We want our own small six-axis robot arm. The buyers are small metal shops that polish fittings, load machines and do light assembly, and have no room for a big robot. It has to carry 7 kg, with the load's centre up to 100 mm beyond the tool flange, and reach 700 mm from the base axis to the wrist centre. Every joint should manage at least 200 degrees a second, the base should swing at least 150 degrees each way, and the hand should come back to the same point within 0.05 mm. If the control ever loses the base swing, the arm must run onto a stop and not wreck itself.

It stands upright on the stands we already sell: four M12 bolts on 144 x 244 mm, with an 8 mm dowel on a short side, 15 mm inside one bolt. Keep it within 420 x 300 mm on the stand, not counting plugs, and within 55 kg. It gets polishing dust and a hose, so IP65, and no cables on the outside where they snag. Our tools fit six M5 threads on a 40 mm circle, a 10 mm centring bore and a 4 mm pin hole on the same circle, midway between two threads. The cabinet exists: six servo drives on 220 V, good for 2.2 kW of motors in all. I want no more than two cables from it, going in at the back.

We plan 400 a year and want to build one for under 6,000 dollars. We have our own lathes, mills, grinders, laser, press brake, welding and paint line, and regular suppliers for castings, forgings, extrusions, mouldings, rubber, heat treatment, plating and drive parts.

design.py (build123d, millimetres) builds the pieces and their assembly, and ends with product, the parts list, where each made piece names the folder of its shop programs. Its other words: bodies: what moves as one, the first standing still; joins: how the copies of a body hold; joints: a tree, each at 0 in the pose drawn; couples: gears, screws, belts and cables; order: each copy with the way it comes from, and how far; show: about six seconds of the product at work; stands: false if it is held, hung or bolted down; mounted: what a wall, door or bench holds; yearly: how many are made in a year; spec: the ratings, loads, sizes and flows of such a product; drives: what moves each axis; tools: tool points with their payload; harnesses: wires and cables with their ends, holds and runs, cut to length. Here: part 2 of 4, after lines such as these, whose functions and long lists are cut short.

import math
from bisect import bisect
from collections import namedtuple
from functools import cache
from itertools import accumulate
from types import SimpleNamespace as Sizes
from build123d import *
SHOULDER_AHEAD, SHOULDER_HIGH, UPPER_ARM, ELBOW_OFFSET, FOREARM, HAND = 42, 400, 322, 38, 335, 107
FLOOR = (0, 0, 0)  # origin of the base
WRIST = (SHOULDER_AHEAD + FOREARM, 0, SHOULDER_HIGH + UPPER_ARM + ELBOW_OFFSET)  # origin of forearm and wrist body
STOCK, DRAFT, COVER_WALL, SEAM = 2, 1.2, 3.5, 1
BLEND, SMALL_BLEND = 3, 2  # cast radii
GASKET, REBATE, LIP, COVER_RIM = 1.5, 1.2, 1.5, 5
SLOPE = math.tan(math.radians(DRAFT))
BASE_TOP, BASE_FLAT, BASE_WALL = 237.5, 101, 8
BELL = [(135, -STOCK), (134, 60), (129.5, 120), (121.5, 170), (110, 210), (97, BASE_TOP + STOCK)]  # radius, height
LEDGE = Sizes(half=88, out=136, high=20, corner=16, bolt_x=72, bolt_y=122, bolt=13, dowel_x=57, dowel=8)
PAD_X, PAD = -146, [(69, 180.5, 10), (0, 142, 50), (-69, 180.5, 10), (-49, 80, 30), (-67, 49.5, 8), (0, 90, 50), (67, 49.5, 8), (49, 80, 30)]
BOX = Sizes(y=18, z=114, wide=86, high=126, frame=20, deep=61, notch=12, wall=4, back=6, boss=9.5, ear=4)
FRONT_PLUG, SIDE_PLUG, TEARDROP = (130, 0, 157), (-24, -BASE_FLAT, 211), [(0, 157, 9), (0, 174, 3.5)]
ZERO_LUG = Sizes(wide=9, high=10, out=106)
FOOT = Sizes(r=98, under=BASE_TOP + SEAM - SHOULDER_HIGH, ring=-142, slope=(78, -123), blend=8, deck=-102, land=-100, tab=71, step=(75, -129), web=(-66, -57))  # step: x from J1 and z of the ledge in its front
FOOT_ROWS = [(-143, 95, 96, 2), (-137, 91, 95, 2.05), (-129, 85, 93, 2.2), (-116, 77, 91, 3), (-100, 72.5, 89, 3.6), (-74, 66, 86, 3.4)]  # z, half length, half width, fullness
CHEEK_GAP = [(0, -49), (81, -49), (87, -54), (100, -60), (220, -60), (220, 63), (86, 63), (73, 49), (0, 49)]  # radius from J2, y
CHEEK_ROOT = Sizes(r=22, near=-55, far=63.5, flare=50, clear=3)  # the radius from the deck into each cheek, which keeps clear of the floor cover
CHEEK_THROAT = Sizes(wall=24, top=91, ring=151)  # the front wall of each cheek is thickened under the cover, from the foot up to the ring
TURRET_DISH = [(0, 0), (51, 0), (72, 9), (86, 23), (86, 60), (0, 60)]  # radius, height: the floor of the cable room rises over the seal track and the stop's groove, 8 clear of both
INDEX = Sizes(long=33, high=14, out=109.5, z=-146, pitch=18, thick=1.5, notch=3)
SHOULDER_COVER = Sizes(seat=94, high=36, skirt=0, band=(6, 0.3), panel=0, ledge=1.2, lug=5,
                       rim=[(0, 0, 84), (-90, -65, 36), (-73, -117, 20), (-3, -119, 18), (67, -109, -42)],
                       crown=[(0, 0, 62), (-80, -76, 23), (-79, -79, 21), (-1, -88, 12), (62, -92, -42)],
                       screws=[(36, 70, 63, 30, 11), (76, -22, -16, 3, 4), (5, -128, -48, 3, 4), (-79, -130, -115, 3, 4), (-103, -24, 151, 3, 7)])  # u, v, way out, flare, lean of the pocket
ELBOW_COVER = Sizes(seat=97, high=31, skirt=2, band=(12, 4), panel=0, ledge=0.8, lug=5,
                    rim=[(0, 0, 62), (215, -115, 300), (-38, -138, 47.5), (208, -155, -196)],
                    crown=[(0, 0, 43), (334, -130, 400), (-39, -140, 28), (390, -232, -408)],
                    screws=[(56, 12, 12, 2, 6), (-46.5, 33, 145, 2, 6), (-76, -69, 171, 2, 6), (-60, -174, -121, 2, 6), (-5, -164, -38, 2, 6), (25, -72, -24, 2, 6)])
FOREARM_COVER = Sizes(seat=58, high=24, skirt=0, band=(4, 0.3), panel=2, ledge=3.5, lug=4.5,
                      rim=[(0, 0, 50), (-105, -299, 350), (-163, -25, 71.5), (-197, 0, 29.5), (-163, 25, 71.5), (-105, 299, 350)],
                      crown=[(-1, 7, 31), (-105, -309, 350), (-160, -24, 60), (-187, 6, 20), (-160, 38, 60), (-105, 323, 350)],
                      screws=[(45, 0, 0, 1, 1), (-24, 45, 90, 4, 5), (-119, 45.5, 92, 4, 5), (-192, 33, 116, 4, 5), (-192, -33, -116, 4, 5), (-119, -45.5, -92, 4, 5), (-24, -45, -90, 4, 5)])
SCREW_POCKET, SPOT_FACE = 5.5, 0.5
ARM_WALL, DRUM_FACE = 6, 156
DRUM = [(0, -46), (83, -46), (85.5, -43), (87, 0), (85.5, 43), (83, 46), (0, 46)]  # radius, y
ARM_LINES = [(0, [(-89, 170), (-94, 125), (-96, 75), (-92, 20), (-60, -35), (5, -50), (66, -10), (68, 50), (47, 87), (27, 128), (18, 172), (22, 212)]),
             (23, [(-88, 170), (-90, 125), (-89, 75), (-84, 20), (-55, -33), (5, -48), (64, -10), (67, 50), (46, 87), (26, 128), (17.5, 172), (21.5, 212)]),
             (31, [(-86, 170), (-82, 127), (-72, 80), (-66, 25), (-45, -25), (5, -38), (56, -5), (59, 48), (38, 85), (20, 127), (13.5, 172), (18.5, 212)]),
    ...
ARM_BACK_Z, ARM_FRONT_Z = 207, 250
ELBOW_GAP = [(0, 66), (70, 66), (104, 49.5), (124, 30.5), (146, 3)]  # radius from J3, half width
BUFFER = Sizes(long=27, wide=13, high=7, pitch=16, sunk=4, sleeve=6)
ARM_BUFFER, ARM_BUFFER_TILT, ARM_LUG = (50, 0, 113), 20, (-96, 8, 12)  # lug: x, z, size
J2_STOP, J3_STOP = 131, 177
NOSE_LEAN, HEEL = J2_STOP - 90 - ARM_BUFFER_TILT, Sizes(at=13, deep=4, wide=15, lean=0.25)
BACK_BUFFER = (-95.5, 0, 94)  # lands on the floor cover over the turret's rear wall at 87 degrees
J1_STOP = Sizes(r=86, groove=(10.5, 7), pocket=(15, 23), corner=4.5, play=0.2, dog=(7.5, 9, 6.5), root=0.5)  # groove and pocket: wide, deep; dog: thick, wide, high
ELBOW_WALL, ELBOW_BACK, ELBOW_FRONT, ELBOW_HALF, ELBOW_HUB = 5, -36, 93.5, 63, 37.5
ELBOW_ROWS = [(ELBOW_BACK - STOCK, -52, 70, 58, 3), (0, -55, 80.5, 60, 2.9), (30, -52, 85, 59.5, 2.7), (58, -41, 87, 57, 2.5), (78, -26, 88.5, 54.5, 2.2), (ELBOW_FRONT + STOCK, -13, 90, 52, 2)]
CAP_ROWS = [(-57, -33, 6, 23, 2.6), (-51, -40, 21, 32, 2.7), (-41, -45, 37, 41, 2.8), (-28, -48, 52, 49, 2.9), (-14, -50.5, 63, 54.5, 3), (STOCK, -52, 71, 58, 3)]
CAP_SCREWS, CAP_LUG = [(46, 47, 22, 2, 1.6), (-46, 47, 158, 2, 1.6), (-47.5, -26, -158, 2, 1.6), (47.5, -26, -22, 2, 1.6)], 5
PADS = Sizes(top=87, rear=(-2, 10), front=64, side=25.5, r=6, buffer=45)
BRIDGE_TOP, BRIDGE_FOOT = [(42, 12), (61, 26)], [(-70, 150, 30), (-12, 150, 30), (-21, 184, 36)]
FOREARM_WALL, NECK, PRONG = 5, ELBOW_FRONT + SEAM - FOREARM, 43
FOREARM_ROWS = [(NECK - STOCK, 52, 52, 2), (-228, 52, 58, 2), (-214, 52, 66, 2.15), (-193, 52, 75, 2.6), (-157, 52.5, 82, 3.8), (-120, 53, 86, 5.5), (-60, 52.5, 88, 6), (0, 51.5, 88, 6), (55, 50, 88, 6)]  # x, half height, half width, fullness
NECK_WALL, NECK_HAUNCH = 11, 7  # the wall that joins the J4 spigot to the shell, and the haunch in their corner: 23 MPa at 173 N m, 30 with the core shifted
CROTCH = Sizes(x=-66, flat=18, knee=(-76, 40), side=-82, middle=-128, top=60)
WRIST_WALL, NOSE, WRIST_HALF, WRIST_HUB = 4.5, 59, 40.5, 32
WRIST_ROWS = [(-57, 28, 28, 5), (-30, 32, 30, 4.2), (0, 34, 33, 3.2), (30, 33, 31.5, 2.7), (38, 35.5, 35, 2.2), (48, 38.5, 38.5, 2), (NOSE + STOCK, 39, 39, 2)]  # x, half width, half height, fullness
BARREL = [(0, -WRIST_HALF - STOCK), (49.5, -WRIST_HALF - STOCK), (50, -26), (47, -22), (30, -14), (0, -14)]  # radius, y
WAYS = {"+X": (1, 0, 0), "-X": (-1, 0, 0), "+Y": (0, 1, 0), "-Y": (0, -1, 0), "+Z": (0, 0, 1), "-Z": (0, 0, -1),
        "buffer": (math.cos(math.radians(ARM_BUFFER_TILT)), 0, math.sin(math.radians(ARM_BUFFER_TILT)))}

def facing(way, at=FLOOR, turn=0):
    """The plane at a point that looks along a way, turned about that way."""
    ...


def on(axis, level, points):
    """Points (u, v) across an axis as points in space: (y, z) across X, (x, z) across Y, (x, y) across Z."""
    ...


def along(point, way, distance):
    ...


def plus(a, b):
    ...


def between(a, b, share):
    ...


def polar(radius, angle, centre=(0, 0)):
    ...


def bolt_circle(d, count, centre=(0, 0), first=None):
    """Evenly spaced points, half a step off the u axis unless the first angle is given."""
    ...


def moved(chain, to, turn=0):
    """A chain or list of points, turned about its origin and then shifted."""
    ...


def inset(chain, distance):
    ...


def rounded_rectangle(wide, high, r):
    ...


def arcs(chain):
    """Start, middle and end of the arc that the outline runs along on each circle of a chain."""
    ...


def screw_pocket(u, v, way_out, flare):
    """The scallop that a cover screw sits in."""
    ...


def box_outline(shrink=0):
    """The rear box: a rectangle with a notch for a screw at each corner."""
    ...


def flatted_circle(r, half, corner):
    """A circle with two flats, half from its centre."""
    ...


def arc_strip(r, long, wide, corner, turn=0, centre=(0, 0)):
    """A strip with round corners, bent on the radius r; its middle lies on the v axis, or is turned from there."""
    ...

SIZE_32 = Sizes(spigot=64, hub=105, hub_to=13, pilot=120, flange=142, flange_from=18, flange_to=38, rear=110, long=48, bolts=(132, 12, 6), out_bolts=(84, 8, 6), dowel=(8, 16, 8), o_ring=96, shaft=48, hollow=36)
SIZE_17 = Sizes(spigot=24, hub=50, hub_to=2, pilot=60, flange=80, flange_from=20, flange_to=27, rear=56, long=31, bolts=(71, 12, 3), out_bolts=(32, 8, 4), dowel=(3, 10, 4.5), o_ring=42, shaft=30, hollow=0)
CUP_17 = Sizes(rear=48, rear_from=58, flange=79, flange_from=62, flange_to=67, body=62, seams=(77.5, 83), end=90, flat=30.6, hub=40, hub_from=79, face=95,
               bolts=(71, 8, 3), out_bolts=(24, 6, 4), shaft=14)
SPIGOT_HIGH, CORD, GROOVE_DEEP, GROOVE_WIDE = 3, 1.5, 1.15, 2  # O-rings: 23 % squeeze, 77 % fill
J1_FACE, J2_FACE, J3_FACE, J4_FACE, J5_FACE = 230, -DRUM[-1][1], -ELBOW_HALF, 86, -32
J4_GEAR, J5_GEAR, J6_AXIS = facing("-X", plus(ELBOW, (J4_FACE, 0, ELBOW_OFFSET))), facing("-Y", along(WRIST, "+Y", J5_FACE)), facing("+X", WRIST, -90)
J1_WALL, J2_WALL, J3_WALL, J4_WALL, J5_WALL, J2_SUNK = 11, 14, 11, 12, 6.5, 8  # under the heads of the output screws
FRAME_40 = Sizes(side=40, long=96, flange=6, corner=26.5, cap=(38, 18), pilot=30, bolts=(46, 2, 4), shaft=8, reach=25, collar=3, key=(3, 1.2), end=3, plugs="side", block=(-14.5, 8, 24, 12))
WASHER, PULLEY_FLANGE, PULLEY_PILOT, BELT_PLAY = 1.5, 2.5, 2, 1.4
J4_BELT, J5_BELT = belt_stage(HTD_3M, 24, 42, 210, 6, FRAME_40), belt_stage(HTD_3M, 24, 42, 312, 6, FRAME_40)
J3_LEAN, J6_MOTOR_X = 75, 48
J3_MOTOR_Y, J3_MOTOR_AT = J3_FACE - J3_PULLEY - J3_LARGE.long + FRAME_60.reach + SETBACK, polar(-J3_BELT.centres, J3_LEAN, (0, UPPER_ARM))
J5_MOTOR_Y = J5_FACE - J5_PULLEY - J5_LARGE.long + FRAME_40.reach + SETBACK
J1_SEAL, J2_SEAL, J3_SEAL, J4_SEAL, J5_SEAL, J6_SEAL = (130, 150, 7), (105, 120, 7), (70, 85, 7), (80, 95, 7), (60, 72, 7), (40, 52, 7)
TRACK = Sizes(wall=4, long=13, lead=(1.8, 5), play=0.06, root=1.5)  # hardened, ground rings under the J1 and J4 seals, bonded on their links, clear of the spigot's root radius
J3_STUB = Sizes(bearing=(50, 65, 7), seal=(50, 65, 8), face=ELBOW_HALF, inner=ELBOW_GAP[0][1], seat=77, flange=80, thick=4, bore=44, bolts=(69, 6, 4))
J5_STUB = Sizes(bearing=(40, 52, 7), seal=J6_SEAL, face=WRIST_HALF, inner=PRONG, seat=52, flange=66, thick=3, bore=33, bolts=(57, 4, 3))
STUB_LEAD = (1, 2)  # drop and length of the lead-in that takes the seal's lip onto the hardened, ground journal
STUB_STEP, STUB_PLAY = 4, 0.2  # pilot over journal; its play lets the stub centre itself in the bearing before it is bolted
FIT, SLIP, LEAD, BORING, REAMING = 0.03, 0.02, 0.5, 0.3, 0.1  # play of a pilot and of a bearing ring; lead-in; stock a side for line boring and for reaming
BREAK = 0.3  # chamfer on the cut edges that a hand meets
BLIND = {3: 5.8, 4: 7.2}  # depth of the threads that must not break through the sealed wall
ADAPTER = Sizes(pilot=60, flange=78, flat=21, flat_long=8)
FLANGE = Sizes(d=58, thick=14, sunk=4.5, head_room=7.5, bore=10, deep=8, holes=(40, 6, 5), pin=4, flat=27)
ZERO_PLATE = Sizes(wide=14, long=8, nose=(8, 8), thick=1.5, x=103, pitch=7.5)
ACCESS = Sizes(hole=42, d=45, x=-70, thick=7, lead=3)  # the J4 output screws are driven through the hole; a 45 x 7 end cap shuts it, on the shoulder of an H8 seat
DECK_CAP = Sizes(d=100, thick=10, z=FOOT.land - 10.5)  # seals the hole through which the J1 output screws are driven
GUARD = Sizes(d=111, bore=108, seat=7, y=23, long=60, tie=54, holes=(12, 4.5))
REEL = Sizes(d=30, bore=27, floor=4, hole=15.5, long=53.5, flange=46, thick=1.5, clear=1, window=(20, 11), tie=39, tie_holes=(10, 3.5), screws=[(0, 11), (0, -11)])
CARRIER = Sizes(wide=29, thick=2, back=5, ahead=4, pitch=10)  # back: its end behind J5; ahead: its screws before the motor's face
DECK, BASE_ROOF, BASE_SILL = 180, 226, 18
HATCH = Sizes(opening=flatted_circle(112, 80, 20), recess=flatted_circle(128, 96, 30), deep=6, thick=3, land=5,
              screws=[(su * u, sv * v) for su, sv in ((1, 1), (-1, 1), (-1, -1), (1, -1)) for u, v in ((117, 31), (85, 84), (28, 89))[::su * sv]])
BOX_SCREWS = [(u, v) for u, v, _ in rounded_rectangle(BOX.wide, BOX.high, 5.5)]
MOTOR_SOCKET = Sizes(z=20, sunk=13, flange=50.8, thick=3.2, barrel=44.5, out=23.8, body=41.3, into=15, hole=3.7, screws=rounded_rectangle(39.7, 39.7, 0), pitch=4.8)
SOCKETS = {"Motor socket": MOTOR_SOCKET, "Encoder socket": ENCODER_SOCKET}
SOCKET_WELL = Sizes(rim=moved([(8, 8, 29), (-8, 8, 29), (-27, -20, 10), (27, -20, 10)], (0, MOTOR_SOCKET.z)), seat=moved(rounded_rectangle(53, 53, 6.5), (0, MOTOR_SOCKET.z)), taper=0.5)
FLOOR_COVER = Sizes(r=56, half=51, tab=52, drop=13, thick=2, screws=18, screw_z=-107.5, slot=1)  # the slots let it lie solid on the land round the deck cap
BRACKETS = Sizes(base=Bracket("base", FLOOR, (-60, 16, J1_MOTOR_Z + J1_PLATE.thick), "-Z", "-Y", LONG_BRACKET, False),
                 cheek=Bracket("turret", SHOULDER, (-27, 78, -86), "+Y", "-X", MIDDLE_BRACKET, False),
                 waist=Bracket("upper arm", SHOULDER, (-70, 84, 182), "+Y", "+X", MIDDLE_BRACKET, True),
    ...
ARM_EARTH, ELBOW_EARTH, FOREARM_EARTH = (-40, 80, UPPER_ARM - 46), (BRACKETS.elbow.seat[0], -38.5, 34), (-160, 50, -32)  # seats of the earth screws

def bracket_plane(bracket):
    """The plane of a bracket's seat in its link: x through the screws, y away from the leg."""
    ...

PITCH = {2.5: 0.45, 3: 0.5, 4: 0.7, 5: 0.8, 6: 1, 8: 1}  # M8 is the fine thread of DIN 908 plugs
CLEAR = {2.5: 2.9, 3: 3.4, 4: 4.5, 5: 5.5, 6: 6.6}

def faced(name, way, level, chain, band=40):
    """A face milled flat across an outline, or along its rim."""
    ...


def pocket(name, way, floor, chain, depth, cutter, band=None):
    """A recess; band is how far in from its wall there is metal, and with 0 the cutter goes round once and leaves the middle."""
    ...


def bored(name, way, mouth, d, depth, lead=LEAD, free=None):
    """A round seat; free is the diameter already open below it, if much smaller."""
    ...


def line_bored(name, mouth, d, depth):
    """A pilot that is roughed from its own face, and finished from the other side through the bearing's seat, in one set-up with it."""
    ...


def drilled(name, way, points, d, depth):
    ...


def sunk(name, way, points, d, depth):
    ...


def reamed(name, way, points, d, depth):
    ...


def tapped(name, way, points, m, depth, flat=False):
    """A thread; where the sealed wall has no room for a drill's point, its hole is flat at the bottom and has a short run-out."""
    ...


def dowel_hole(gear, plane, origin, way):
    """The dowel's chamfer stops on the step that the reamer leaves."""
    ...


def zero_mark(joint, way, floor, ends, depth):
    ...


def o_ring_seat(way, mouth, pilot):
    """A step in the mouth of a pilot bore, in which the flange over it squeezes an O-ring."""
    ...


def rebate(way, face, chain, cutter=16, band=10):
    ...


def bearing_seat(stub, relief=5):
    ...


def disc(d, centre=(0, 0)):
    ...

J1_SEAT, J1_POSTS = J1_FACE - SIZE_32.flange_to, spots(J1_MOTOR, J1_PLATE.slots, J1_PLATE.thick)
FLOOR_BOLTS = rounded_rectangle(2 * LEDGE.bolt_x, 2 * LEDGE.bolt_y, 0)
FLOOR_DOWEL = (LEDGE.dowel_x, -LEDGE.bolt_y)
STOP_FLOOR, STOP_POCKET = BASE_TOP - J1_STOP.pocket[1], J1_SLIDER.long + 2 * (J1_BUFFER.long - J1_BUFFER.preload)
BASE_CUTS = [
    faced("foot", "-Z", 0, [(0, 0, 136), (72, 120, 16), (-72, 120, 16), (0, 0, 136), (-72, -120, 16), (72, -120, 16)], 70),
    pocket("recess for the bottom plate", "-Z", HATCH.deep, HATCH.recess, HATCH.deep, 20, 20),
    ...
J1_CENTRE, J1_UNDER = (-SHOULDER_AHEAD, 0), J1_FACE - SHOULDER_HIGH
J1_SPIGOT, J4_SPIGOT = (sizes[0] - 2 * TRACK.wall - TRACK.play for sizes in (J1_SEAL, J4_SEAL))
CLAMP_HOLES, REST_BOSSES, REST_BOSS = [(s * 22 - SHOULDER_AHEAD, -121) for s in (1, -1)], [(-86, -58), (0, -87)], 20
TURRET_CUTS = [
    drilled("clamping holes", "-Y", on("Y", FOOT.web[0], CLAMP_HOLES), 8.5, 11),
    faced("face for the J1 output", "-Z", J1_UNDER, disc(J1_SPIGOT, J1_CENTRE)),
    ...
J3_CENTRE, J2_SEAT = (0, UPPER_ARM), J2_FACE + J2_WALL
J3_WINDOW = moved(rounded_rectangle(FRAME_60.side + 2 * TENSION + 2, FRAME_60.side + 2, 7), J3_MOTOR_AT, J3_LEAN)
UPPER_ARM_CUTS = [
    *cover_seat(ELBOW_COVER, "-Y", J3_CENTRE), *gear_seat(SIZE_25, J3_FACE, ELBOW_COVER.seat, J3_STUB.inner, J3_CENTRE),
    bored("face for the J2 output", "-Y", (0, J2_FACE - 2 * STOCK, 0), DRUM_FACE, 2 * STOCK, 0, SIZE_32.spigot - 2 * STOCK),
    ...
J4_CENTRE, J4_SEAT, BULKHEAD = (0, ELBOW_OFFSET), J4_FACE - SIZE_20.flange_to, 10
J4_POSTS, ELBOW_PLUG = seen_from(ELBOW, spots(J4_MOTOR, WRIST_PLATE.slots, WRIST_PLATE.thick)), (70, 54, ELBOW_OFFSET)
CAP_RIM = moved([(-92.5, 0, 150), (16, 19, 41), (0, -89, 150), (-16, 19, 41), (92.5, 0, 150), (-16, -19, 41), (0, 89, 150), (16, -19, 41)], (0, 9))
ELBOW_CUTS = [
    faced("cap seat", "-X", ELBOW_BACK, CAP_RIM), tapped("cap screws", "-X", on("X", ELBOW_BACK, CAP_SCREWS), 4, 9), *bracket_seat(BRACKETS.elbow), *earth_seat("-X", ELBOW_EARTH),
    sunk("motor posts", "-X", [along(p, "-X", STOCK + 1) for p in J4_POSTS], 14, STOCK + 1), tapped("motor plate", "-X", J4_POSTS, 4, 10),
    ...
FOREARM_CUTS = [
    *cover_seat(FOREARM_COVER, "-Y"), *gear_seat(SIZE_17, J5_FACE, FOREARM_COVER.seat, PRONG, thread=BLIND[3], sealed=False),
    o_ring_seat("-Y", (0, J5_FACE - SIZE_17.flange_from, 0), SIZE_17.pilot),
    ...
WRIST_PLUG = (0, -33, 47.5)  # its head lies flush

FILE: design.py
WRIST_CUTS = [
    faced("barrel", "-Y", -WRIST_HALF, disc(100)),
    bored("seal seat H8", "-Y", (0, -WRIST_HALF, 0), J5_SEAL[1], J5_SEAL[2]),
    bored("face for the J5 output", "-Y", (0, J5_SEAL[2] - WRIST_HALF, 0), SIZE_17.pilot + 4, WRIST_HALF - J5_SEAL[2] + J5_FACE, 0),
    *line_bored("pilot for the J5 output", (0, J5_FACE, 0), SIZE_17.spigot, J5_WALL + STOCK + 1),
    drilled("J5 output screws", "-Y", on("Y", J5_FACE, bolt_circle(*SIZE_17.out_bolts[:2])), CLEAR[4], J5_WALL + STOCK + 1),
    dowel_hole(SIZE_17, J5_GEAR, WRIST, "-Y"),
    faced("far hub", "+Y", WRIST_HALF, disc(2 * WRIST_HUB)), *bearing_seat(J5_STUB), zero_mark("J5", "+Y", ADAPTER.flange / 2 - 1.5, [(NOSE - x, 0) for x in (11, 4)], 2.5),
    bored("seat of the screw heads", "+Y", (0, J5_FACE + J5_WALL + STOCK + 1, 0), 44, STOCK + 1, 0),
    faced("nose", "+X", NOSE, disc(ADAPTER.flange)), bored("adapter pilot H7", "+X", (NOSE, 0, 0), ADAPTER.pilot, 17, 0), o_ring_seat("+X", (NOSE, 0, 0), ADAPTER.pilot),
    tapped("J6 reducer", "+X", on("X", NOSE, bolt_circle(*CUP_17.bolts[:2])), 3, 9.5),
    sunk("grease plug", "+Z", [along(WRIST_PLUG, "+Z", 3)], 9, 3), tapped("grease plug", "+Z", [WRIST_PLUG], 4, 9.1),
    drilled("grease way", "+Z", [WRIST_PLUG], 2.5, 17)]

# The far forearm cover is skimmed inside, so that the reel's flange runs free wherever the core has lain
REEL_TOP = ADAPTER.flat + CARRIER.thick + REEL.long - FOREARM_COVER.seat
REEL_ROOM = bored("room for the reel's flange", "-Y", (0, REEL_TOP + REEL.clear - (STOCK + 1), 0), REEL.flange + 2 * REEL.clear, STOCK + 1, 0, 0)


def cover_cuts(cover, side):
    inside, outside = ("-Y", "+Y")[::side]
    reel = [REEL_ROOM] * (cover is FOREARM_COVER and side > 0)
    return [faced("rim", inside, 0, cover.rim), rebate(inside, 0, inset(cover.rim, LIP)), *reel, drilled("cover screws", inside, on("Y", 0, cover.screws), CLEAR[4], cover.lug + 1),
            sunk("seats of the screw heads", outside, on("Y", side * (cover.lug + SPOT_FACE), cover.screws), 9, SPOT_FACE)]


CAP_CUTS = [faced("rim", "+X", 0, CAP_RIM), rebate("+X", 0, inset(CAP_RIM, LIP)), drilled("cap screws", "+X", on("X", 0, CAP_SCREWS), CLEAR[4], CAP_LUG + 1),
            sunk("seats of the screw heads", "-X", on("X", -CAP_LUG - SPOT_FACE, CAP_SCREWS), 9, SPOT_FACE)]
BOX_RIM = rounded_rectangle(BOX.wide + 1, BOX.high + 1, 4)
BOX_REBATE = inset(rounded_rectangle(BOX.wide + 1, BOX.high + 1, 6), LIP)
WELL_FLOOR = MOTOR_SOCKET.sunk - BOX.deep
SOCKET_HOLES = {piece: on("X", s.sunk - BOX.deep, moved(s.screws, (0, s.z))) for piece, s in SOCKETS.items()}
BOX_CUTS = [faced("sealing face", "+X", 0, BOX_RIM), drilled("box screws", "+X", on("X", 0, BOX_SCREWS), CLEAR[4], BOX.ear + 2),
            faced("socket face", "-X", -BOX.deep, BOX_RIM, 50), sunk("box screws", "-X", on("X", -BOX.ear - 2, BOX_SCREWS), 9, 2),
            pocket("seat of the motor socket", "-X", WELL_FLOOR, SOCKET_WELL.seat, STOCK + 1, 12),
            *(bored(piece, "-X", (s.sunk - BOX.deep, 0, s.z), s.body + 1, BOX.back + 1, LEAD, 0) for piece, s in SOCKETS.items()),
            *(tapped(piece, "-X", holes, 3, BLIND[3]) for piece, holes in SOCKET_HOLES.items())]
FRAME_CUTS = [faced("base side", "+X", 0, BOX_RIM), rebate("+X", 0, BOX_REBATE, 8, 14), faced("box side", "-X", -BOX.frame, BOX_RIM), rebate("-X", -BOX.frame, BOX_REBATE, 8, 14),
              drilled("box screws", "-X", on("X", -BOX.frame, BOX_SCREWS), CLEAR[4], BOX.frame + 0.5)]


# ---------------------------------------------------------------- turned pieces: profiles of (radius, z, chamfer), from the bore's lower end outward and round
def pulley_profile(p):
    root, bore = p.long - p.face, p.bore / 2
    if p.bolts:
        foot = [(bore, PULLEY_PILOT, 0), (p.hub / 2, PULLEY_PILOT, 0), (p.hub / 2, 0, LEAD), (p.flange / 2, 0, 0.3)]
    elif p.hub:
        foot = [(bore, 0, LEAD), (p.hub / 2, 0, LEAD), (p.hub / 2, root - WASHER, 0), (p.flange / 2, root - WASHER, 0.3)]
    else:
        foot = [(bore, 0, LEAD), (p.flange / 2, 0, 0.3)]
    return foot + [(p.flange / 2, root, 0.3), (p.tip / 2, root, 0), (p.tip / 2, p.long, LEAD if p.bolts else 0), (bore, p.long, 0.3)]


def stub_journal(stub):
    """Diameter, start and end of the journal."""
    return stub.bearing[0] - SLIP, stub.thick + stub.seat - stub.inner, stub.thick + stub.seat - stub.face + stub.seal[2] + stub.bearing[2]


def stub_profile(stub, stock=0):
    """z runs from the flange's outer face toward the bearing; stock is left for grinding."""
    (d, step, end), pilot, (drop, lead) = stub_journal(stub), (stub.bearing[0] + STUB_STEP - STUB_PLAY) / 2, STUB_LEAD
    return [(stub.bore / 2, 0, 1.5), (stub.flange / 2, 0, LEAD), (stub.flange / 2, stub.thick, 0.3), (pilot, stub.thick, 0), (pilot, step, LEAD),
            (d / 2 + stock, step, 0), (d / 2 + stock, end - lead * (1 + stock / drop), 0), (d / 2 - drop, end, 0), (stub.bore / 2, end, 1)]


def tube_profile(tube):
    """z runs from the flange's outer face down the tube."""
    end = tube.thick + tube.long
    return [(tube.bore / 2, 0, 1), (tube.flange / 2, 0, 0.3), (tube.flange / 2, tube.thick, 0), (tube.d / 2, tube.thick, 0), (tube.d / 2, end, 0.3), (tube.bore / 2, end, LEAD)]


def track_profile(seal_sizes, stock=0):
    """z runs from the link's shoulder to the long lead-in for the seal's lip; stock is left for grinding."""
    out, bore, (drop, lead) = seal_sizes[0] / 2, seal_sizes[0] / 2 - TRACK.wall - stock, TRACK.lead
    return [(bore, 0, TRACK.root + 0.2 + stock), (out + stock, 0, 0.3 + stock), (out + stock, TRACK.long - lead * (1 + stock / drop), 0), (out - drop, TRACK.long, 0), (bore, TRACK.long, 0.3 + stock)]


GUARD_PROFILE = [(GUARD.bore / 2, 0, 0.3), (GUARD.d / 2, 0, 0.3), (GUARD.d / 2, GUARD.long, 0.3), (GUARD.bore / 2, GUARD.long, LEAD)]
GUARD_CUTS = [drilled("holes for the cable tie", "+Y", [(s * GUARD.holes[0] / 2, GUARD.d / 2, GUARD.tie) for s in (1, -1)], GUARD.holes[1], 4)]
REEL_PROFILE = [(REEL.hole / 2, 0, LEAD), (REEL.d / 2, 0, LEAD), (REEL.d / 2, REEL.long - REEL.thick, 0), (REEL.flange / 2, REEL.long - REEL.thick, LEAD), (REEL.flange / 2, REEL.long, 0.3),
                (REEL.bore / 2, REEL.long, LEAD), (REEL.bore / 2, REEL.floor, 0), (REEL.hole / 2, REEL.floor, LEAD)]
REEL_CUTS = [drilled("screws", "-Z", on("Z", 0, REEL.screws), CLEAR[2.5], REEL.floor + 0.5),
             pocket("window", "+X", REEL.d / 2 - 7, moved(rounded_rectangle(*REEL.window, 4), (0, REEL.tie - 1)), 7.5, 6),
             drilled("holes for the cable tie", "-Y", [(0, -REEL.d / 2, REEL.tie + s * REEL.tie_holes[0] / 2) for s in (1, -1)], REEL.tie_holes[1], 3)]
ADAPTER_SEAT, ADAPTER_TOP, ADAPTER_FLOOR = (x - J6_MOTOR_X for x in (NOSE, CUP_17.flange_from, CUP_17.rear_from - 0.2))
ADAPTER_PROFILE = [(FRAME_40.pilot / 2, 0, LEAD), ((ADAPTER.pilot - FIT) / 2, 0, LEAD), ((ADAPTER.pilot - FIT) / 2, ADAPTER_SEAT, 0), (ADAPTER.flange / 2, ADAPTER_SEAT, 0.3),
                   (ADAPTER.flange / 2, ADAPTER_TOP, 0.3), (CUP_17.rear / 2 + GROOVE_WIDE, ADAPTER_TOP, 0), (CUP_17.rear / 2 + GROOVE_WIDE, ADAPTER_TOP - GROOVE_DEEP, 0),
                   (CUP_17.rear / 2, ADAPTER_TOP - GROOVE_DEEP, 0.3), (CUP_17.rear / 2, ADAPTER_FLOOR, 0), (FRAME_40.pilot / 2, ADAPTER_FLOOR, LEAD)]
FLANGE_X = HAND - FLANGE.thick
FLANGE_PROFILE = [(FLANGE.bore / 2, CUP_17.face - FLANGE_X, 0), (CUP_17.hub / 2, CUP_17.face - FLANGE_X, 0), (CUP_17.hub / 2, 0, 0.3),
                  (FLANGE.d / 2, 0, LEAD), (FLANGE.d / 2, FLANGE.thick, LEAD), (FLANGE.bore / 2, FLANGE.thick, LEAD)]


def screw_holes(way, level, bolts, depth, first=None):
    return drilled(f"holes for M{bolts[2]}", way, on("Z", level, bolt_circle(*bolts[:2], first=first)), CLEAR[bolts[2]], depth + 0.5)


CARRIER_HOLES = [(J6_MOTOR_X + CARRIER.ahead, s * CARRIER.pitch / 2) for s in (1, -1)]
# The threads are blind, so that the gear's grease room stays shut.
ADAPTER_CUTS = [screw_holes("-Z", ADAPTER_SEAT, CUP_17.bolts, ADAPTER_TOP - ADAPTER_SEAT),
                tapped("motor", "-Z", on("Z", 0, bolt_circle(*FRAME_40.bolts[:2], first=135)), 4, 6),
                pocket("flat for the reel carrier", "+Y", ADAPTER.flat, moved(rounded_rectangle(60, 16, 6), (0, ADAPTER.flat_long - 8)), ADAPTER.pilot / 2 - ADAPTER.flat + 0.5, 10),
                tapped("reel carrier", "+Y", on("Y", ADAPTER.flat, [(v, CARRIER.ahead) for _, v in CARRIER_HOLES]), 3, 4.8)]
ZERO_HOLES = [(s * ZERO_PLATE.pitch / 2, ZERO_PLATE.x - FLANGE_X) for s in (1, -1)]
FLANGE_SCREWS = on("Z", FLANGE.thick, bolt_circle(*CUP_17.out_bolts[:2]))
FLANGE_CUTS = [drilled("output screws", "+Z", FLANGE_SCREWS, CLEAR[4], FLANGE.thick - 1), sunk("output screws", "+Z", FLANGE_SCREWS, FLANGE.head_room, FLANGE.sunk),
               tapped("tool screws", "+Z", on("Z", FLANGE.thick, bolt_circle(*FLANGE.holes[:2], first=0)), FLANGE.holes[2], FLANGE.deep),
               reamed("tool pin H7", "+Z", [(0, FLANGE.holes[0] / 2, FLANGE.thick)], FLANGE.pin, FLANGE.deep),
               pocket("flat for the zero plate", "-Y", -FLANGE.flat, moved(rounded_rectangle(30, 24, 4.5), (0, FLANGE.thick - FLANGE.thick / 2)), 3, 8),
               tapped("zero plate", "-Y", on("Y", -FLANGE.flat, ZERO_HOLES), 2.5, 5.5)]


def plate_cuts(plate):
    circle, count, m = plate.motor.bolts
    return [bored("motor pilot H7", "-Z", FLOOR, plate.motor.pilot, plate.thick + 0.5), tapped("motor", "-Z", on("Z", 0, bolt_circle(circle, count, first=45)), m, plate.thick + 2)]


def stub_cuts(stub):
    return [screw_holes("-Z", 0, stub.bolts, stub.thick)]


def tube_cuts(tube):
    return [drilled("flange screws", "-Z", on("Z", 0, tube.screws), CLEAR[3], tube.thick + 0.5)] if tube.screws else []

def pulley_cuts(p):
    return [screw_holes("+Z", p.long, p.bolts, p.long - PULLEY_PILOT)] if p.bolts else []


# ---------------------------------------------------------------- outlines and lofts
def contour(chain, plane=Plane.XY):
    """The closed wire round a chain of circles."""
    edges, bends = [], arcs(chain)
    for (start, middle, end), following in zip(bends, bends[1:] + bends[:1]):
        edges += [Edge.make_three_point_arc(start, middle, end), Edge.make_line(end, following[0])]
    return plane * Wire(edges)


def level_wire(axis, level, chain):
    """A chain's wire across an axis, at that coordinate."""
    return contour(chain, {"X": Plane.YZ.offset(level), "Y": Plane.XZ.offset(-level), "Z": Plane.XY.offset(level)}[axis[-1]])


def tiers(axis, *levels):
    """A ruled loft through (coordinate, chain) pairs."""
    return Solid.make_loft([level_wire(axis, *level) for level in levels], ruled=True)


def prism(axis, chain, start, end):
    return Solid.extrude(Face(level_wire(axis, start, chain)), Vector(WAYS["+" + axis[-1]]) * (end - start))


def drafted(chain, half):
    """A chain drawn out to y = -half and half, widening to the parting plane."""
    return tiers("Y", (-half, chain), (0, inset(chain, -half * SLOPE)), (half, chain))


def rod(way, start, d, length):
    return Solid.make_cylinder(d / 2, length, facing(way, start))


def turned(profile, way="+Z", at=FLOOR):
    """A (radius, height) profile revolved about an axis."""
    return facing(way, at) * Solid.revolve(Face(Wire.make_polygon([(r, 0, z) for r, z in profile])), 360, Axis.Z)


def section(x, low, high, half, fullness, slope):
    """A full oval across X, in two halves that lean in from the parting plane y = 0."""
    z, rise, edges = (low + high) / 2, (high - low) / 2, []
    for reach in (half, -half):
        lean, turns = slope * half, [k * math.pi / 400 for k in range(401)]
        out = [math.sin(t) ** (2 / fullness) if 0 < k < 400 else 0 for k, t in enumerate(turns)]
        fine = [(x, reach * r, z + (rise - lean * r) * math.copysign(abs(math.cos(t)) ** (2 / fullness), math.cos(t))) for t, r in zip(turns, out)]
        run = [0, *accumulate(map(math.dist, fine, fine[1:]))]
        spots = [(bisect(run, run[-1] * k / 12) - 1, run[-1] * k / 12) for k in range(1, 12)]
        points = [fine[0], *(between(fine[i], fine[i + 1], (s - run[i]) / (run[i + 1] - run[i])) for i, s in spots), fine[-1]]
        ends = [Vector(0, way * reach, -lean).normalized() * (run[-1] / 12) for way in (1, -1)]
        edges.append(Edge.make_spline([Vector(p) for p in points], ends, parameters=list(range(13)), scale=False))
    return Wire(edges)


def even(rows, count=16):
    """Rows at even steps, on curves through the given ones that never overshoot them."""
    steps = [math.hypot(b[0] - a[0], max(abs(v - u) for u, v in zip(a[1:4], b[1:4]))) for a, b in zip(rows, rows[1:])]
    rates = [[(v - u) / h for u, v in zip(a, b)] for a, b, h in zip(rows, rows[1:], steps)]
    slopes = [rates[0], *([2 * p * q / (p + q) if p * q > 0 else 0 for p, q in zip(a, b)] for a, b in zip(rates, rates[1:])), rates[-1]]
    out = []
    for i in range(count):
        s, k = i * sum(steps) / (count - 1), 0
        while k < len(steps) - 1 and s > steps[k]:
            s, k = s - steps[k], k + 1
        t, h = s / steps[k], steps[k]
        out.append([(1 + 2 * t) * (1 - t) ** 2 * a + t * (1 - t) ** 2 * h * p + t * t * (3 - 2 * t) * b + t * t * (t - 1) * h * q
                    for a, b, p, q in zip(rows[k], rows[k + 1], slopes[k], slopes[k + 1])])
    return out


def hollowed(rows, wall):
    """The rows of the room behind a wall."""
    out = []
    for k, (x, low, high, half, fullness) in enumerate(rows):
        a, b = rows[max(k - 1, 0)], rows[min(k + 1, len(rows) - 1)]
        thick = [wall * math.hypot(1, (b[i] - a[i]) / (b[0] - a[0])) for i in (1, 2, 3)]
        out.append((x, low + thick[0], high - thick[1], half - thick[2], fullness))
    return out


def centred(rows):
    return [(x, -rise, rise, half, fullness) for x, rise, half, fullness in rows]


def body(rows, slope=SLOPE):
    """A smooth solid along X through the rows."""
    return Solid.make_loft([section(*row, slope) for row in even(rows)])


def slab(axis, start, end, size=900):
    """All that lies between two coordinates."""
    return prism(axis, rounded_rectangle(size, size, 1), start, end)


def chamfered(profile):
    """A (radius, z, chamfer) profile as plain corners."""
    out = []
    for before, (r, z, chamfer), after in zip(profile[-1:] + profile, profile, profile[1:] + profile[:1]):
        out += [between((r, z), other[:2], chamfer / math.dist((r, z), other[:2])) for other in (before, after)] if chamfer else [(r, z)]
    return out


def drill_depth(cut):
    """How deep the drill's full diameter goes, and that diameter."""
    if cut.kind == "tap":
        return cut.depth + (1.5 if cut.more else 2) * PITCH[cut.d], round(cut.d - PITCH[cut.d], 2)
    return (cut.depth + 1, round(cut.d - 2 * REAMING, 1)) if cut.kind == "ream" else (cut.depth, cut.d)


def drill_point(cut):
    """How far the drill's point goes beyond its full diameter."""
    return 0 if cut.kind == "sink" or cut.more else drill_depth(cut)[1] / 2 * math.tan(math.radians(20))


def removed(cut):
    """The solids that a machined feature takes away."""
    r, depth = cut.d / 2, cut.depth
    if cut.kind in ("face", "pocket"):
        chain = inset([c for c in cut.chain if c[2] > 0], -10) if cut.kind == "face" else cut.chain
        if cut.way == "buffer":
            return [facing(cut.way, cut.points[0]) * prism("Z", chain, 0, depth)]
        levels = sum(cut.points[0]), sum(cut.points[0]) + depth * sum(WAYS[cut.way])
        recess = prism(cut.way, chain, *levels)
        return [recess - prism(cut.way, inset(chain, cut.d + 0.25), *levels) if cut.more == 0 else recess]
    if cut.kind == "spigot":
        side = Face(Wire.make_polygon(on("Y", 0, [(r - 1, 0), (r, -1), (r, -depth), (cut.more / 2, -depth), (cut.more / 2, 0)])))
        side = side.fillet_2d(TRACK.root, side.vertices().sort_by_distance((r, 0, -depth))[:1])
        return [facing(cut.way, cut.points[0]) * Solid.revolve(side, 360, Axis.Z)]
    if cut.kind == "groove":
        profile = [(r - cut.more / 2, 0), (r - cut.more / 2, -depth), (r + cut.more / 2, -depth), (r + cut.more / 2, 0)]
    elif cut.kind == "bore" and cut.more:
        profile = [(0, 0), (0, -depth), (r, -depth), (r, -cut.more), (r + cut.more, 0)]
    elif cut.kind in ("bore", "line", "sink", "backface"):
        profile = [(0, 0), (0, -depth), (r, -depth), (r, 0)]
    else:
        full, d = drill_depth(cut)
        profile = [(0, 0), (0, -full - drill_point(cut)), (d / 2, -full), *([(d / 2, -depth), (r, -depth)] if d < cut.d else []), (r, 0)]
    return [turned(profile, cut.way, point) for point in cut.points]


def machine(cuts):
    """Cuts the features, one after the other, out of the part being built."""
    for cut in cuts:
        add(removed(cut), mode=Mode.SUBTRACT)


# ---------------------------------------------------------------- the links as cast: outer bodies
def bell(wall=0):
    """The base's bell with its two flats."""
    line = [(r - wall, z) for r, z in BELL]
    with BuildPart() as part:
        with BuildSketch(Plane.YZ):
            with BuildLine():
                Spline(*line)
                Polyline(line[-1], (0, line[-1][1]), (0, line[0][1]), line[0])
            make_face()
        revolve(axis=Axis.Z)
        add(slab("Y", wall - BASE_FLAT, BASE_FLAT - wall), mode=Mode.INTERSECT)
    return part.part


def ledge():
    """A foot ledge, which thickens and widens toward the bell."""
    rise = (LEDGE.out - BASE_FLAT) * SLOPE
    with BuildPart() as part:
        with BuildSketch(Plane.YZ) as side:
            Polygon((70, -STOCK), (LEDGE.out, -STOCK), (LEDGE.out, LEDGE.high), (BASE_FLAT, LEDGE.high + rise), (BASE_FLAT, LEDGE.high + 5), (70, LEDGE.high + 5), align=None)
            fillet(side.vertices().sort_by_distance((BASE_FLAT, LEDGE.high, 0))[0], 3)
        extrude(amount=LEDGE.half + 5, both=True)
        x, y = LEDGE.half - LEDGE.corner, LEDGE.out - LEDGE.corner
        add(prism("Z", [(x, y, LEDGE.corner), (-x, y, LEDGE.corner), (-x - y * SLOPE, 0, LEDGE.corner), (x + y * SLOPE, 0, LEDGE.corner)], -STOCK, 30), mode=Mode.INTERSECT)
        fillet([e for e in part.edges() if e.center().Z > LEDGE.high - 1 and e.center().Y > BASE_FLAT + 5], SMALL_BLEND)
    return part.part


@cache
def base_skin():
    with BuildPart() as part:
        add(bell())
        add(tiers("X", (PAD_X - STOCK, PAD), (-60, inset(PAD, -1))))
        fillet([e for e in part.edges(Select.NEW) if e.center().X < -70], 6)
        add(tiers("X", (112, inset(TEARDROP, -3)), (FRONT_PLUG[0], TEARDROP)))
        fillet(part.edges(Select.NEW), BLEND)
        add([Rot(0, 0, turn) * ledge() for turn in (0, 180)])
        lug = moved(rounded_rectangle(ZERO_LUG.wide, ZERO_LUG.high + 1, 1), (0, BASE_TOP - ZERO_LUG.high / 2 + 1))
        add(tiers("Y", (-ZERO_LUG.out, lug), (-92, inset(lug, -0.3))))
    return part.part


def foot_loft(rows):
    return Pos(-SHOULDER_AHEAD, 0, 0) * Rot(0, -90, 0) * body(rows)


def rest_bosses(r=REST_BOSS / 2):
    return [turned([(0, 64), (r + 1, 64), (r, INDEX.out + STOCK), (0, INDEX.out + STOCK)], way, (x, 0, z)) for x, z in REST_BOSSES for way in ("-Y", "+Y")]


def cheek_gap():
    """The room between the turret's cheeks, above its deck and the land on which the floor cover lies."""
    land = prism("Z", moved(flatted_circle(66, 55, 8), J1_CENTRE), FOOT.deck - 1, FOOT.land)
    c, z = CHEEK_ROOT, FOOT.deck + CHEEK_ROOT.r
    trough = prism("X", [(c.near + c.r, z, c.r), (c.far - c.r, z, c.r), (c.far + c.flare, 250, c.r), (c.near - c.flare, 250, c.r)], -250, 250)
    over_land = prism("Z", moved(flatted_circle(FLOOR_COVER.r + c.clear, FLOOR_COVER.half + c.clear, 8), J1_CENTRE), FOOT.land, z)
    return (turned(CHEEK_GAP, "+Y") & (trough + over_land)) - land


@cache
def turret_skin():
    centre, pad = (-SHOULDER_AHEAD, 0, 0), [(s * (INDEX.long - INDEX.high) / 2 - SHOULDER_AHEAD, INDEX.z, INDEX.high / 2) for s in (1, -1)]
    spigot, under = J1_FACE - SHOULDER_HIGH - STOCK, FOOT.under - STOCK
    with BuildPart() as part:
        add(drafted(SHOULDER_COVER.rim, SHOULDER_COVER.seat + STOCK))
        add(foot_loft(centred(FOOT_ROWS)))
        fillet(part.edges(Select.NEW), BLEND)
        with BuildSketch(facing("-Y", centre)) as side:
            Polygon((0, spigot), (J1_SPIGOT / 2 + STOCK, spigot), (J1_SPIGOT / 2 + STOCK, under), (FOOT.r, under), (FOOT.r, FOOT.ring), FOOT.slope, (0, FOOT.slope[1]), align=None)
            fillet(side.vertices().sort_by_distance((FOOT.r, FOOT.ring, 0))[0], FOOT.blend)
        revolve(axis=Axis(centre, (0, 0, 1)))
        add(tiers("Y", (-INDEX.out - STOCK, pad), (0, inset(pad, -3)), (INDEX.out + STOCK, pad)))
        add(rest_bosses(REST_BOSS / 2 + 1))
    return part.part


def arm_contour(y, line, wall):
    """The upper arm's outline at y: the cover's rim above, a free line below."""
    chain = inset(moved(ELBOW_COVER.rim, (0, UPPER_ARM)), wall - (ELBOW_COVER.seat - abs(y)) * SLOPE)
    head, back, _, front = arcs(chain)
    back_end, front_end = [(u - math.sqrt(r * r - (z - v) ** 2), z) for (u, v, r), z in ((chain[1], ARM_BACK_Z), (chain[3], ARM_FRONT_Z))]
    upper = [Edge.make_tangent_arc(front[2], Vector(front[2]) - Vector(head[0]), front_end), Edge.make_line(front[2], head[0]), Edge.make_three_point_arc(*head),
             Edge.make_line(head[2], back[0]), Edge.make_tangent_arc(back[0], Vector(back[0]) - Vector(head[2]), back_end)]
    ends = [upper[-1] % 1, -(upper[0] % 1)]
    points = [Vector(back_end) - Vector(wall, 0), *map(Vector, line), Vector(front_end) + Vector(wall, 0)]
    inner = [p + Vector(0, 0, wall).cross((b - a).normalized()) for a, p, b in zip(points, points[1:], points[2:])]
    free = Edge.make_spline([Vector(back_end), *inner, Vector(front_end)], ends)
    knots = [0, *(free.param_at_point(p) for p in inner), 1]
    shares = [s for a, b in zip(knots, knots[1:]) for s in (a, (a + b) / 2)] + [1]
    speeds = [ends[0] * free.length * shares[1], ends[1] * free.length * (1 - shares[-2])]
    lower = Edge.make_spline([free @ s for s in shares], speeds, parameters=list(range(len(shares))), scale=False)
    return Plane.XZ.offset(-y) * Wire([lower, *upper])


def arm_loft(wall=0):
    """The upper arm: a band along its middle, a bevel on each side, and a flare out to each cover."""
    def flare(share):
        lines = [(y - wall * (y < ELBOW_COVER.seat) + 2 * wall * (y > ELBOW_COVER.seat), line) for y, line in ARM_LINES[2:]]
        while len(lines) > 1:
            lines = [(a + (b - a) * share, [between(p, q, share) for p, q in zip(first, second)]) for (a, first), (b, second) in zip(lines, lines[1:])]
        return lines[0]

    levels = [ARM_LINES[0], (ARM_LINES[1][0] - wall / 2, ARM_LINES[1][1]), *(flare(k / 10) for k in range(11))]
    faces = []
    for side in (1, -1):
        wires = [arm_contour(side * y, line, wall) for y, line in levels]
        faces += [*Shell.make_loft(wires[:3], ruled=True).faces(), *Shell.make_loft(wires[2:]).faces(), Face(wires[-1])]
    return Solid(Shell(faces)).fix()


def elbow_gap(wall=0):
    """The room that the elbow housing sweeps between the prongs, above the bridge."""
    side = [(r + wall / 3 * (r > 0), y + wall) for r, y in ELBOW_GAP]
    bridge = moved([(x, PADS.top + BUFFER.high + r, r) for x, r in BRIDGE_TOP], J3_CENTRE, J3_STOP) + BRIDGE_FOOT
    return turned(side + [(r, -y) for r, y in reversed(side)], "+Y", (0, 0, UPPER_ARM)) - prism("Y", inset(bridge, wall), -120, 120)


def back_buffer_boss():
    x, _, z = BACK_BUFFER
    return drafted(moved(rounded_rectangle(15, BUFFER.wide + 2, 2), (x - STOCK + 7.5, z)), BUFFER.long / 2 + 1)


@cache
def upper_arm_skin():
    (x, z, size), face = ARM_LUG, DRUM[-1][1] + STOCK
    boss = [(0, (BUFFER.long - BUFFER.wide) / 2, BUFFER.wide / 2 + 1), (0, -10, HEEL.wide / 2 + 1)]
    with BuildPart() as part:
        add(arm_loft())
        add(turned([(0, -face), (DRUM_FACE / 2 - 2, -face), (DRUM_FACE / 2 - 1, STOCK - face), *DRUM[1:-1], (DRUM_FACE / 2 - 1, face - STOCK), (DRUM_FACE / 2 - 2, face), (0, face)], "+Y"))
        add(facing("buffer", ARM_BUFFER) * tiers("Z", (-24, inset(boss, -4)), (STOCK, boss)))
        add(drafted(moved(rounded_rectangle(2 * size, size, 2), (x + size, z)), size / 2))
        add(back_buffer_boss())
    return part.part


@cache
def elbow_skin():
    hub, top = ELBOW_HALF + STOCK, PADS.top + STOCK
    outlines = [[(PADS.buffer + s * (BUFFER.long - BUFFER.wide) / 2, 0, BUFFER.wide / 2) for s in (1, -1)], [(x, 0, PADS.r) for x in PADS.rear],
                *([(PADS.front, s * (PADS.side + k), PADS.r) for k in (-1, 5)] for s in (1, -1))]
    buffer_pad, *pads = (tiers("Z", (top - 22, inset(outline, -1)), (top, outline)) for outline in outlines)
    with BuildPart() as part:
        add(body(ELBOW_ROWS))
        add(pads)
        fillet(part.edges(Select.NEW), SMALL_BLEND)
        add(turned([(0, -hub), (ELBOW_HUB - 0.5, -hub), (ELBOW_HUB, -45), (ELBOW_HUB, 45), (ELBOW_HUB - 0.5, hub), (0, hub)], "+Y"))
        add(buffer_pad)
    return part.part


def fork_gap(wall=0, floor=PRONG):
    """The room between the forearm's prongs, scooped above and below for the wrist's nose."""
    def profile(y, back):
        upper = [(80, CROTCH.top), (back - 2 * wall, CROTCH.top), (CROTCH.knee[0] - wall, CROTCH.knee[1] - wall / 2), (CROTCH.x - wall, CROTCH.flat)]
        return Wire.make_polygon(on("Y", y, upper + [(x, -z) for x, z in reversed(upper)]))

    return Solid.make_loft([profile(-floor, CROTCH.side), profile(0, CROTCH.middle), profile(floor, CROTCH.side)])


@cache
def forearm_skin():
    half, nose = FOREARM_COVER.seat + STOCK, FOREARM_COVER.rim[0][2]
    with BuildPart() as part:
        add(body(centred(FOREARM_ROWS)))
        add(drafted([(-3, 0, nose + 3), (-260, 0, 130)], half), mode=Mode.INTERSECT)
        add(rod("-X", (NECK, 0, 0), J4_SPIGOT + 2 * STOCK, NECK + FOREARM - J4_FACE + STOCK))
    return part.part


def wrist_loft(rows):
    """The wrist body parts at z = 0."""
    return Rot(90, 0, 0) * body(rows)


@cache
def wrist_skin():
    with BuildPart() as part:
        add(wrist_loft(centred(WRIST_ROWS)))
        add(turned(BARREL, "+Y"))
        fillet(part.edges(Select.NEW), SMALL_BLEND)
        add(turned([(0, 10), (WRIST_HUB - 4, 10), (WRIST_HUB + 0.5, 20), (WRIST_HUB, WRIST_HALF + STOCK), (0, WRIST_HALF + STOCK)], "+Y"))
    return part.part


def scallops(axis, screws, floor, top, wall=0):
    """The cast pockets that the screws sit in, or with a wall the bosses behind them."""
    return [tiers(axis, (floor, inset(screw_pocket(*screw), -wall)), (top, inset(screw_pocket(*screw), -wall - lean))) for *screw, lean in screws]


def cover_skin(cover, side):
    """A side cover as cast, its rim at y = 0 and its crown toward side."""
    (rise, step), top = cover.band, side * (cover.high - cover.panel)
    skirt = [(side * cover.skirt, cover.rim)] if cover.skirt else []  # a steep band begins above the gasket's rebate, so that the lip keeps its width
    with BuildPart() as part:
        add(tiers("Y", (-side * STOCK, inset(cover.rim, -0.1)), *skirt, (side * rise, inset(cover.rim, step)), (top, inset(cover.crown, -cover.ledge))))
        fillet(part.edges().group_by(Axis.Y)[-(side > 0)], BLEND)
        if cover.panel:  # the crown is raised
            add(tiers("Y", (top, inset(cover.crown, -1)), (side * cover.high, cover.crown)))
            fillet(part.edges().group_by(Axis.Y)[-(side > 0)], SMALL_BLEND)
        add(scallops("Y", cover.screws, side * (cover.lug + SPOT_FACE), side * (cover.high + 1)), mode=Mode.SUBTRACT)
    return part.part


# ---------------------------------------------------------------- the links as cast: rooms that the cores leave
def screw_bosses(cover, centre=(0, 0), deep=14):
    """Bosses on the inside of the wall for the screws of both covers."""
    return [prism("Y", moved([(0, 0, 5.5), (9, 0, 10)], plus((u, v), centre), way_out), side * (cover.seat - deep), side * (cover.seat + 40))
            for u, v, way_out, *_ in cover.screws for side in (1, -1)]


def gasket_ledges(cover, thick=4):
    """A ledge round both openings, on which the gaskets lie with their whole width."""
    levels = [(side * (cover.seat - thick), side * (cover.seat + 40)) for side in (1, -1)]
    return [slab("Y", *level) - prism("Y", inset(cover.rim, COVER_RIM), *level) for level in levels]


def bracket_boss(bracket, deep, reach=5, stretch=0):
    """The block under a cable bracket; reach and stretch carry it on to a wall."""
    return bracket_plane(bracket) * prism("Z", moved(rounded_rectangle(18 + abs(stretch), 5 + reach, 3), (stretch / 2, (reach - 5) / 2)), -deep, STOCK)


@cache
def base_room():
    with BuildPart() as part:
        add(bell(BASE_WALL))
        add(slab("Z", BASE_SILL, BASE_ROOF), mode=Mode.INTERSECT)
        add(prism("X", moved(rounded_rectangle(132, 138, 12), (0, 118)), PAD_X + 11, -60) & slab("Z", 0, DECK + 4))
        add(slab("Z", DECK, J1_SEAT + STOCK), mode=Mode.SUBTRACT)
        add([turned([(0, -STOCK), (r, -STOCK), (r + 2, DECK - post[2] + 2), (0, DECK - post[2] + 2)], at=post)
             for post, r in (*((p, 7) for p in J1_POSTS), (BRACKETS.base.seat, 9))], mode=Mode.SUBTRACT)
        add(prism("Z", arc_strip(J1_STOP.r + 10, STOP_POCKET + 48, 46, 5), STOP_FLOOR - BASE_WALL, BASE_TOP), mode=Mode.SUBTRACT)
        add(prism("Z", HATCH.opening, -20, BASE_SILL + 1))
        add(rod("+Z", (0, 0, BASE_ROOF - 1), SIZE_32.flange + 3, BASE_TOP - BASE_ROOF))
    return part.part


def cheek_throat():
    """The metal behind the hollow in the front of both cheeks."""
    (x, z, r), top = SHOULDER_COVER.rim[-1], CHEEK_THROAT.top
    return rod("+Y", (x, -top, z), 2 * (CHEEK_THROAT.wall - r), 2 * top) - rod("+Y", (0, -top, 0), CHEEK_THROAT.ring, 2 * top)


@cache
def turret_room():
    rim, out, floor, hole = inset(SHOULDER_COVER.rim, 6), SHOULDER_COVER.seat + 20, J1_UNDER + J1_WALL + STOCK, DECK_CAP.d / 2 - STOCK
    with BuildPart() as part:
        add([prism("Y", rim, -out, J2_FACE - SIZE_32.flange_from - STOCK), prism("Y", rim, 70, out)])
        add(screw_bosses(SHOULDER_COVER, deep=30) + rest_bosses() + [bracket_boss(BRACKETS.cheek, 12)], mode=Mode.SUBTRACT)
        add(cheek_throat(), mode=Mode.SUBTRACT)
        add(prism("Z", moved(rounded_rectangle(DECK_CAP.d + 30, 160, 50), J1_CENTRE), floor - 1, DECK_CAP.z - 2.5) & slab("Y", FOOT.web[1], out) & turned(TURRET_DISH, at=(*J1_CENTRE, floor)))
        add(turned([(0, floor + 1), (hole, floor + 1), (hole, FOOT.land - 3), (hole + 4, FOOT.land + 1), (0, FOOT.land + 1)], at=(*J1_CENTRE, 0)))
    return part.part


@cache
def upper_arm_room():
    gear, stub, inside = J2_SEAT + STOCK, GUARD.y - 3, DRUM[3][0] - ARM_WALL - 1
    with BuildPart() as part:
        add(arm_loft(ARM_WALL))
        add([rod("-Y", (0, gear + 1, 0), 2 * inside - 4, 42), rod("+Y", (0, stub + 1, 0), 2 * inside - 4, 40)], mode=Mode.SUBTRACT)
        add(turned(chamfered([(0, gear, 0), (inside, gear, 4), (inside, stub, 4), (0, stub, 0)]), "+Y"))
        add(elbow_gap(ARM_WALL), mode=Mode.SUBTRACT)
        add(rod("-Y", (0, -60, UPPER_ARM), 119, 60), mode=Mode.SUBTRACT)
        add(rod("+Y", (0, 60, UPPER_ARM), J3_STUB.flange + 4, J3_STUB.seat + STOCK - 60), mode=Mode.SUBTRACT)
        add(prism("Y", moved(rounded_rectangle(52, 130, 2), polar(27, J3_LEAN, J3_MOTOR_AT), J3_LEAN), J3_MOTOR_Y - STOCK, J3_MOTOR_Y + 10)
            - prism("Y", inset(J3_WINDOW, STOCK), -120, 0), mode=Mode.SUBTRACT)
        add(screw_bosses(ELBOW_COVER, J3_CENTRE) + [bracket_boss(BRACKETS.prong, 14), bracket_boss(BRACKETS.waist, 12, 16)], mode=Mode.SUBTRACT)
        add([back_buffer_boss(), rod("-Y", along(ARM_EARTH, "+Y", STOCK), 11, 14)], mode=Mode.SUBTRACT)
    return part.part


@cache
def elbow_room():
    rows, stub = hollowed(ELBOW_ROWS, ELBOW_WALL), ELBOW_HALF - J3_STUB.seal[2] - J3_STUB.bearing[2] - 3
    with BuildPart() as part:
        add(body([(ELBOW_BACK - 22, -44, 59, 50, 3), *rows[:-1]]))
        add(rod("+X", (J4_SEAT - BULKHEAD, *J4_CENTRE), 112, 60) - prism("X", moved(rounded_rectangle(130, 60, 2), (0, -43)), 0, 120), mode=Mode.SUBTRACT)
        add([rod("-Y", (0, J3_FACE + J3_WALL + STOCK, 0), 72, 30), rod("+Y", (0, stub, 0), 78, 30)], mode=Mode.SUBTRACT)
        add([rod("+X", along(post, "-X", STOCK), 11, 60) for post in J4_POSTS], mode=Mode.SUBTRACT)
        add([prism("X", moved([(0, 0, 5.5), (9, 0, 10)], (u, v), way_out), ELBOW_BACK - 30, ELBOW_BACK + 14) for u, v, way_out, *_ in CAP_SCREWS], mode=Mode.SUBTRACT)
        add(bracket_boss(BRACKETS.elbow, 11, 32), mode=Mode.SUBTRACT)
        add(prism("Z", [(PADS.rear[1], 0, 7), (J4_SEAT, 0, 7)], PADS.top - 14, PADS.top), mode=Mode.SUBTRACT)
    return part.part


@cache
def forearm_room():
    with BuildPart() as part:
        add(body(hollowed(centred(FOREARM_ROWS), FOREARM_WALL)))
        add(prism("Y", [(-4, 0, FOREARM_COVER.rim[0][2] - 1), (-260, 0, 130)], -100, 100), mode=Mode.INTERSECT)
        flat = FOREARM_ROWS[0][1] - FOREARM_WALL - NECK_HAUNCH
        add(turned([(0, 0), (flat, 0), (flat + 80, 80), (flat + 80, 320), (0, 320)], "+X", (NECK + NECK_WALL, 0, 0)), mode=Mode.INTERSECT)
        add(fork_gap(FOREARM_WALL + 1, J5_STUB.seat + STOCK), mode=Mode.SUBTRACT)
        add(rod("-X", (CROTCH.x, 0, 0), ACCESS.hole + 10, 13), mode=Mode.SUBTRACT)
        add([prism("Y", moved(rounded_rectangle(38, 40, 4), (-J5_BELT.centres, s * 42)), J5_MOTOR_Y - STOCK, J5_MOTOR_Y + 10) for s in (1, -1)], mode=Mode.SUBTRACT)
        add(screw_bosses(FOREARM_COVER) + gasket_ledges(FOREARM_COVER), mode=Mode.SUBTRACT)
        add([bracket_boss(BRACKETS.neck, 11, 28), bracket_boss(BRACKETS.fork, 9, 23)], mode=Mode.SUBTRACT)
        add(prism("Y", moved([(0, 0, 5.5), (0, -20, 6.5)], FOREARM_EARTH[::2]), FOREARM_EARTH[1] - 11, FOREARM_EARTH[1] + STOCK), mode=Mode.SUBTRACT)
    return part.part


@cache
def wrist_room():
    rows, stub = hollowed(centred(WRIST_ROWS), WRIST_WALL), WRIST_HALF - J5_STUB.seal[2] - J5_STUB.bearing[2] - 2
    with BuildPart() as part:
        add(wrist_loft(rows))
        add(slab("X", rows[0][0] + WRIST_WALL + 0.5, NOSE - 15) & slab("Y", J5_FACE + J5_WALL + STOCK, stub), mode=Mode.INTERSECT)
    return part.part


def link(skin, room, cuts, gap=None):
    with BuildPart() as part:
        add(skin)
        if gap:
            add(gap, mode=Mode.SUBTRACT)
        add(room, mode=Mode.SUBTRACT)
        machine(cuts)
    return part.part


def make_base():
    with BuildPart() as part:
        add(link(base_skin(), base_room(), BASE_CUTS))
        for places, d in ((FLOOR_BOLTS, LEDGE.bolt), ([FLOOR_DOWEL], LEDGE.dowel)):
            with Locations(*on("Z", LEDGE.high, places)):
                CounterSinkHole(d / 4, (d + BREAK) / 2, LEDGE.high / 2, 90)
    return part.part


def make_turret():
    return link(turret_skin(), turret_room(), TURRET_CUTS, cheek_gap())


def make_upper_arm():
    return link(upper_arm_skin(), upper_arm_room(), UPPER_ARM_CUTS, elbow_gap())

def make_elbow_housing():
    return link(elbow_skin(), elbow_room(), ELBOW_CUTS)


def make_forearm():
    return link(forearm_skin(), forearm_room(), FOREARM_CUTS, fork_gap())


def make_wrist_body():
    return link(wrist_skin(), wrist_room(), WRIST_CUTS)


# ---------------------------------------------------------------- cast covers
def cover_room(cover, side):
    rise, step = cover.band
    with BuildPart() as part:
        add(tiers("Y", (-side * (STOCK + 1), inset(cover.rim, COVER_RIM - 0.3)), (side * (rise - 1.5), inset(cover.rim, max(COVER_RIM, step + COVER_WALL))),
                  (side * (cover.high - COVER_WALL - 1.5), inset(cover.crown, 0.3)), (side * (cover.high - COVER_WALL), inset(cover.crown, 3.3))))
        add(scallops("Y", cover.screws, -side * (STOCK + 2), side * cover.high, COVER_WALL - 0.5), mode=Mode.SUBTRACT)
    return part.part


def side_cover(cover, side):
    return link(cover_skin(cover, side), cover_room(cover, side), cover_cuts(cover, side))


def make_near_shoulder_cover():
    return side_cover(SHOULDER_COVER, -1)


def make_far_shoulder_cover():
    return side_cover(SHOULDER_COVER, 1)


def make_near_elbow_cover():
    return side_cover(ELBOW_COVER, -1)


def make_far_elbow_cover():
    return side_cover(ELBOW_COVER, 1)


def make_near_forearm_cover():
    return side_cover(FOREARM_COVER, -1)


def make_far_forearm_cover():
    return side_cover(FOREARM_COVER, 1)


def cap_skin():
    with BuildPart() as part:
        add(body(CAP_ROWS))
        add(scallops("X", CAP_SCREWS, -CAP_LUG - SPOT_FACE, CAP_ROWS[0][0]), mode=Mode.SUBTRACT)
    return part.part


def cap_room():
    rows = hollowed(CAP_ROWS, COVER_WALL)
    with BuildPart() as part:
        add(body([*rows[:-1], (STOCK + 1, *hollowed(CAP_ROWS, COVER_RIM)[-1][1:])]))
        add(slab("X", -100, CAP_ROWS[0][0] + COVER_WALL), mode=Mode.SUBTRACT)
        add(scallops("X", CAP_SCREWS, STOCK + 2, CAP_ROWS[0][0], COVER_WALL - 0.5), mode=Mode.SUBTRACT)
    return part.part


def make_elbow_cap():
    return link(cap_skin(), cap_room(), CAP_CUTS)


def box_skin():
    with BuildPart() as part:
        add(tiers("X", (STOCK, inset(BOX_RIM, -0.2)), (-BOX.ear - 1, BOX_RIM)))
        add(tiers("X", (0, box_outline()), (-BOX.deep - STOCK, box_outline(1.2))))
        add(tiers("X", (-BOX.deep - STOCK, SOCKET_WELL.rim), (WELL_FLOOR - STOCK, inset(SOCKET_WELL.rim, SOCKET_WELL.taper))), mode=Mode.SUBTRACT)
        fillet(part.edges(Select.LAST).group_by(Axis.X)[-1], SMALL_BLEND)
    return part.part


def box_room():
    with BuildPart() as part:
        add(tiers("X", (STOCK + 1, box_outline(BOX.wall)), (BOX.back - BOX.deep, box_outline(BOX.wall + 0.5))))
        step = moved(rounded_rectangle(2 * BOX.wide, BOX.high, BLEND), (0, min(v - r for _, v, r in SOCKET_WELL.rim) - BOX.wall + BOX.high / 2))
        add(tiers("X", (-BOX.deep, inset(step, -SOCKET_WELL.taper)), (WELL_FLOOR + BOX.back, step)), mode=Mode.SUBTRACT)
        add([rod("+X", hole, 8, BOX.boss) for holes in SOCKET_HOLES.values() for hole in holes], mode=Mode.SUBTRACT)
    return part.part


def make_rear_box():
    return link(box_skin(), box_room(), BOX_CUTS)


def frame_skin():
    return tiers("X", (STOCK, inset(BOX_RIM, -0.5)), (-BOX.frame - STOCK, BOX_RIM))


def frame_room():
    return tiers("X", (STOCK + 1, box_outline(BOX.wall - 0.3)), (-BOX.frame - STOCK - 1, box_outline(BOX.wall + 0.4)))


def make_box_frame():
    return link(frame_skin(), frame_room(), FRAME_CUTS)


# ---------------------------------------------------------------- turned pieces
def revolved(profile, cuts=()):
    with BuildPart() as part:
        with BuildSketch(Plane.XZ):
            Polygon(*chamfered(profile), align=None)
        revolve(axis=Axis.Z)
        machine(cuts)
    return part.part
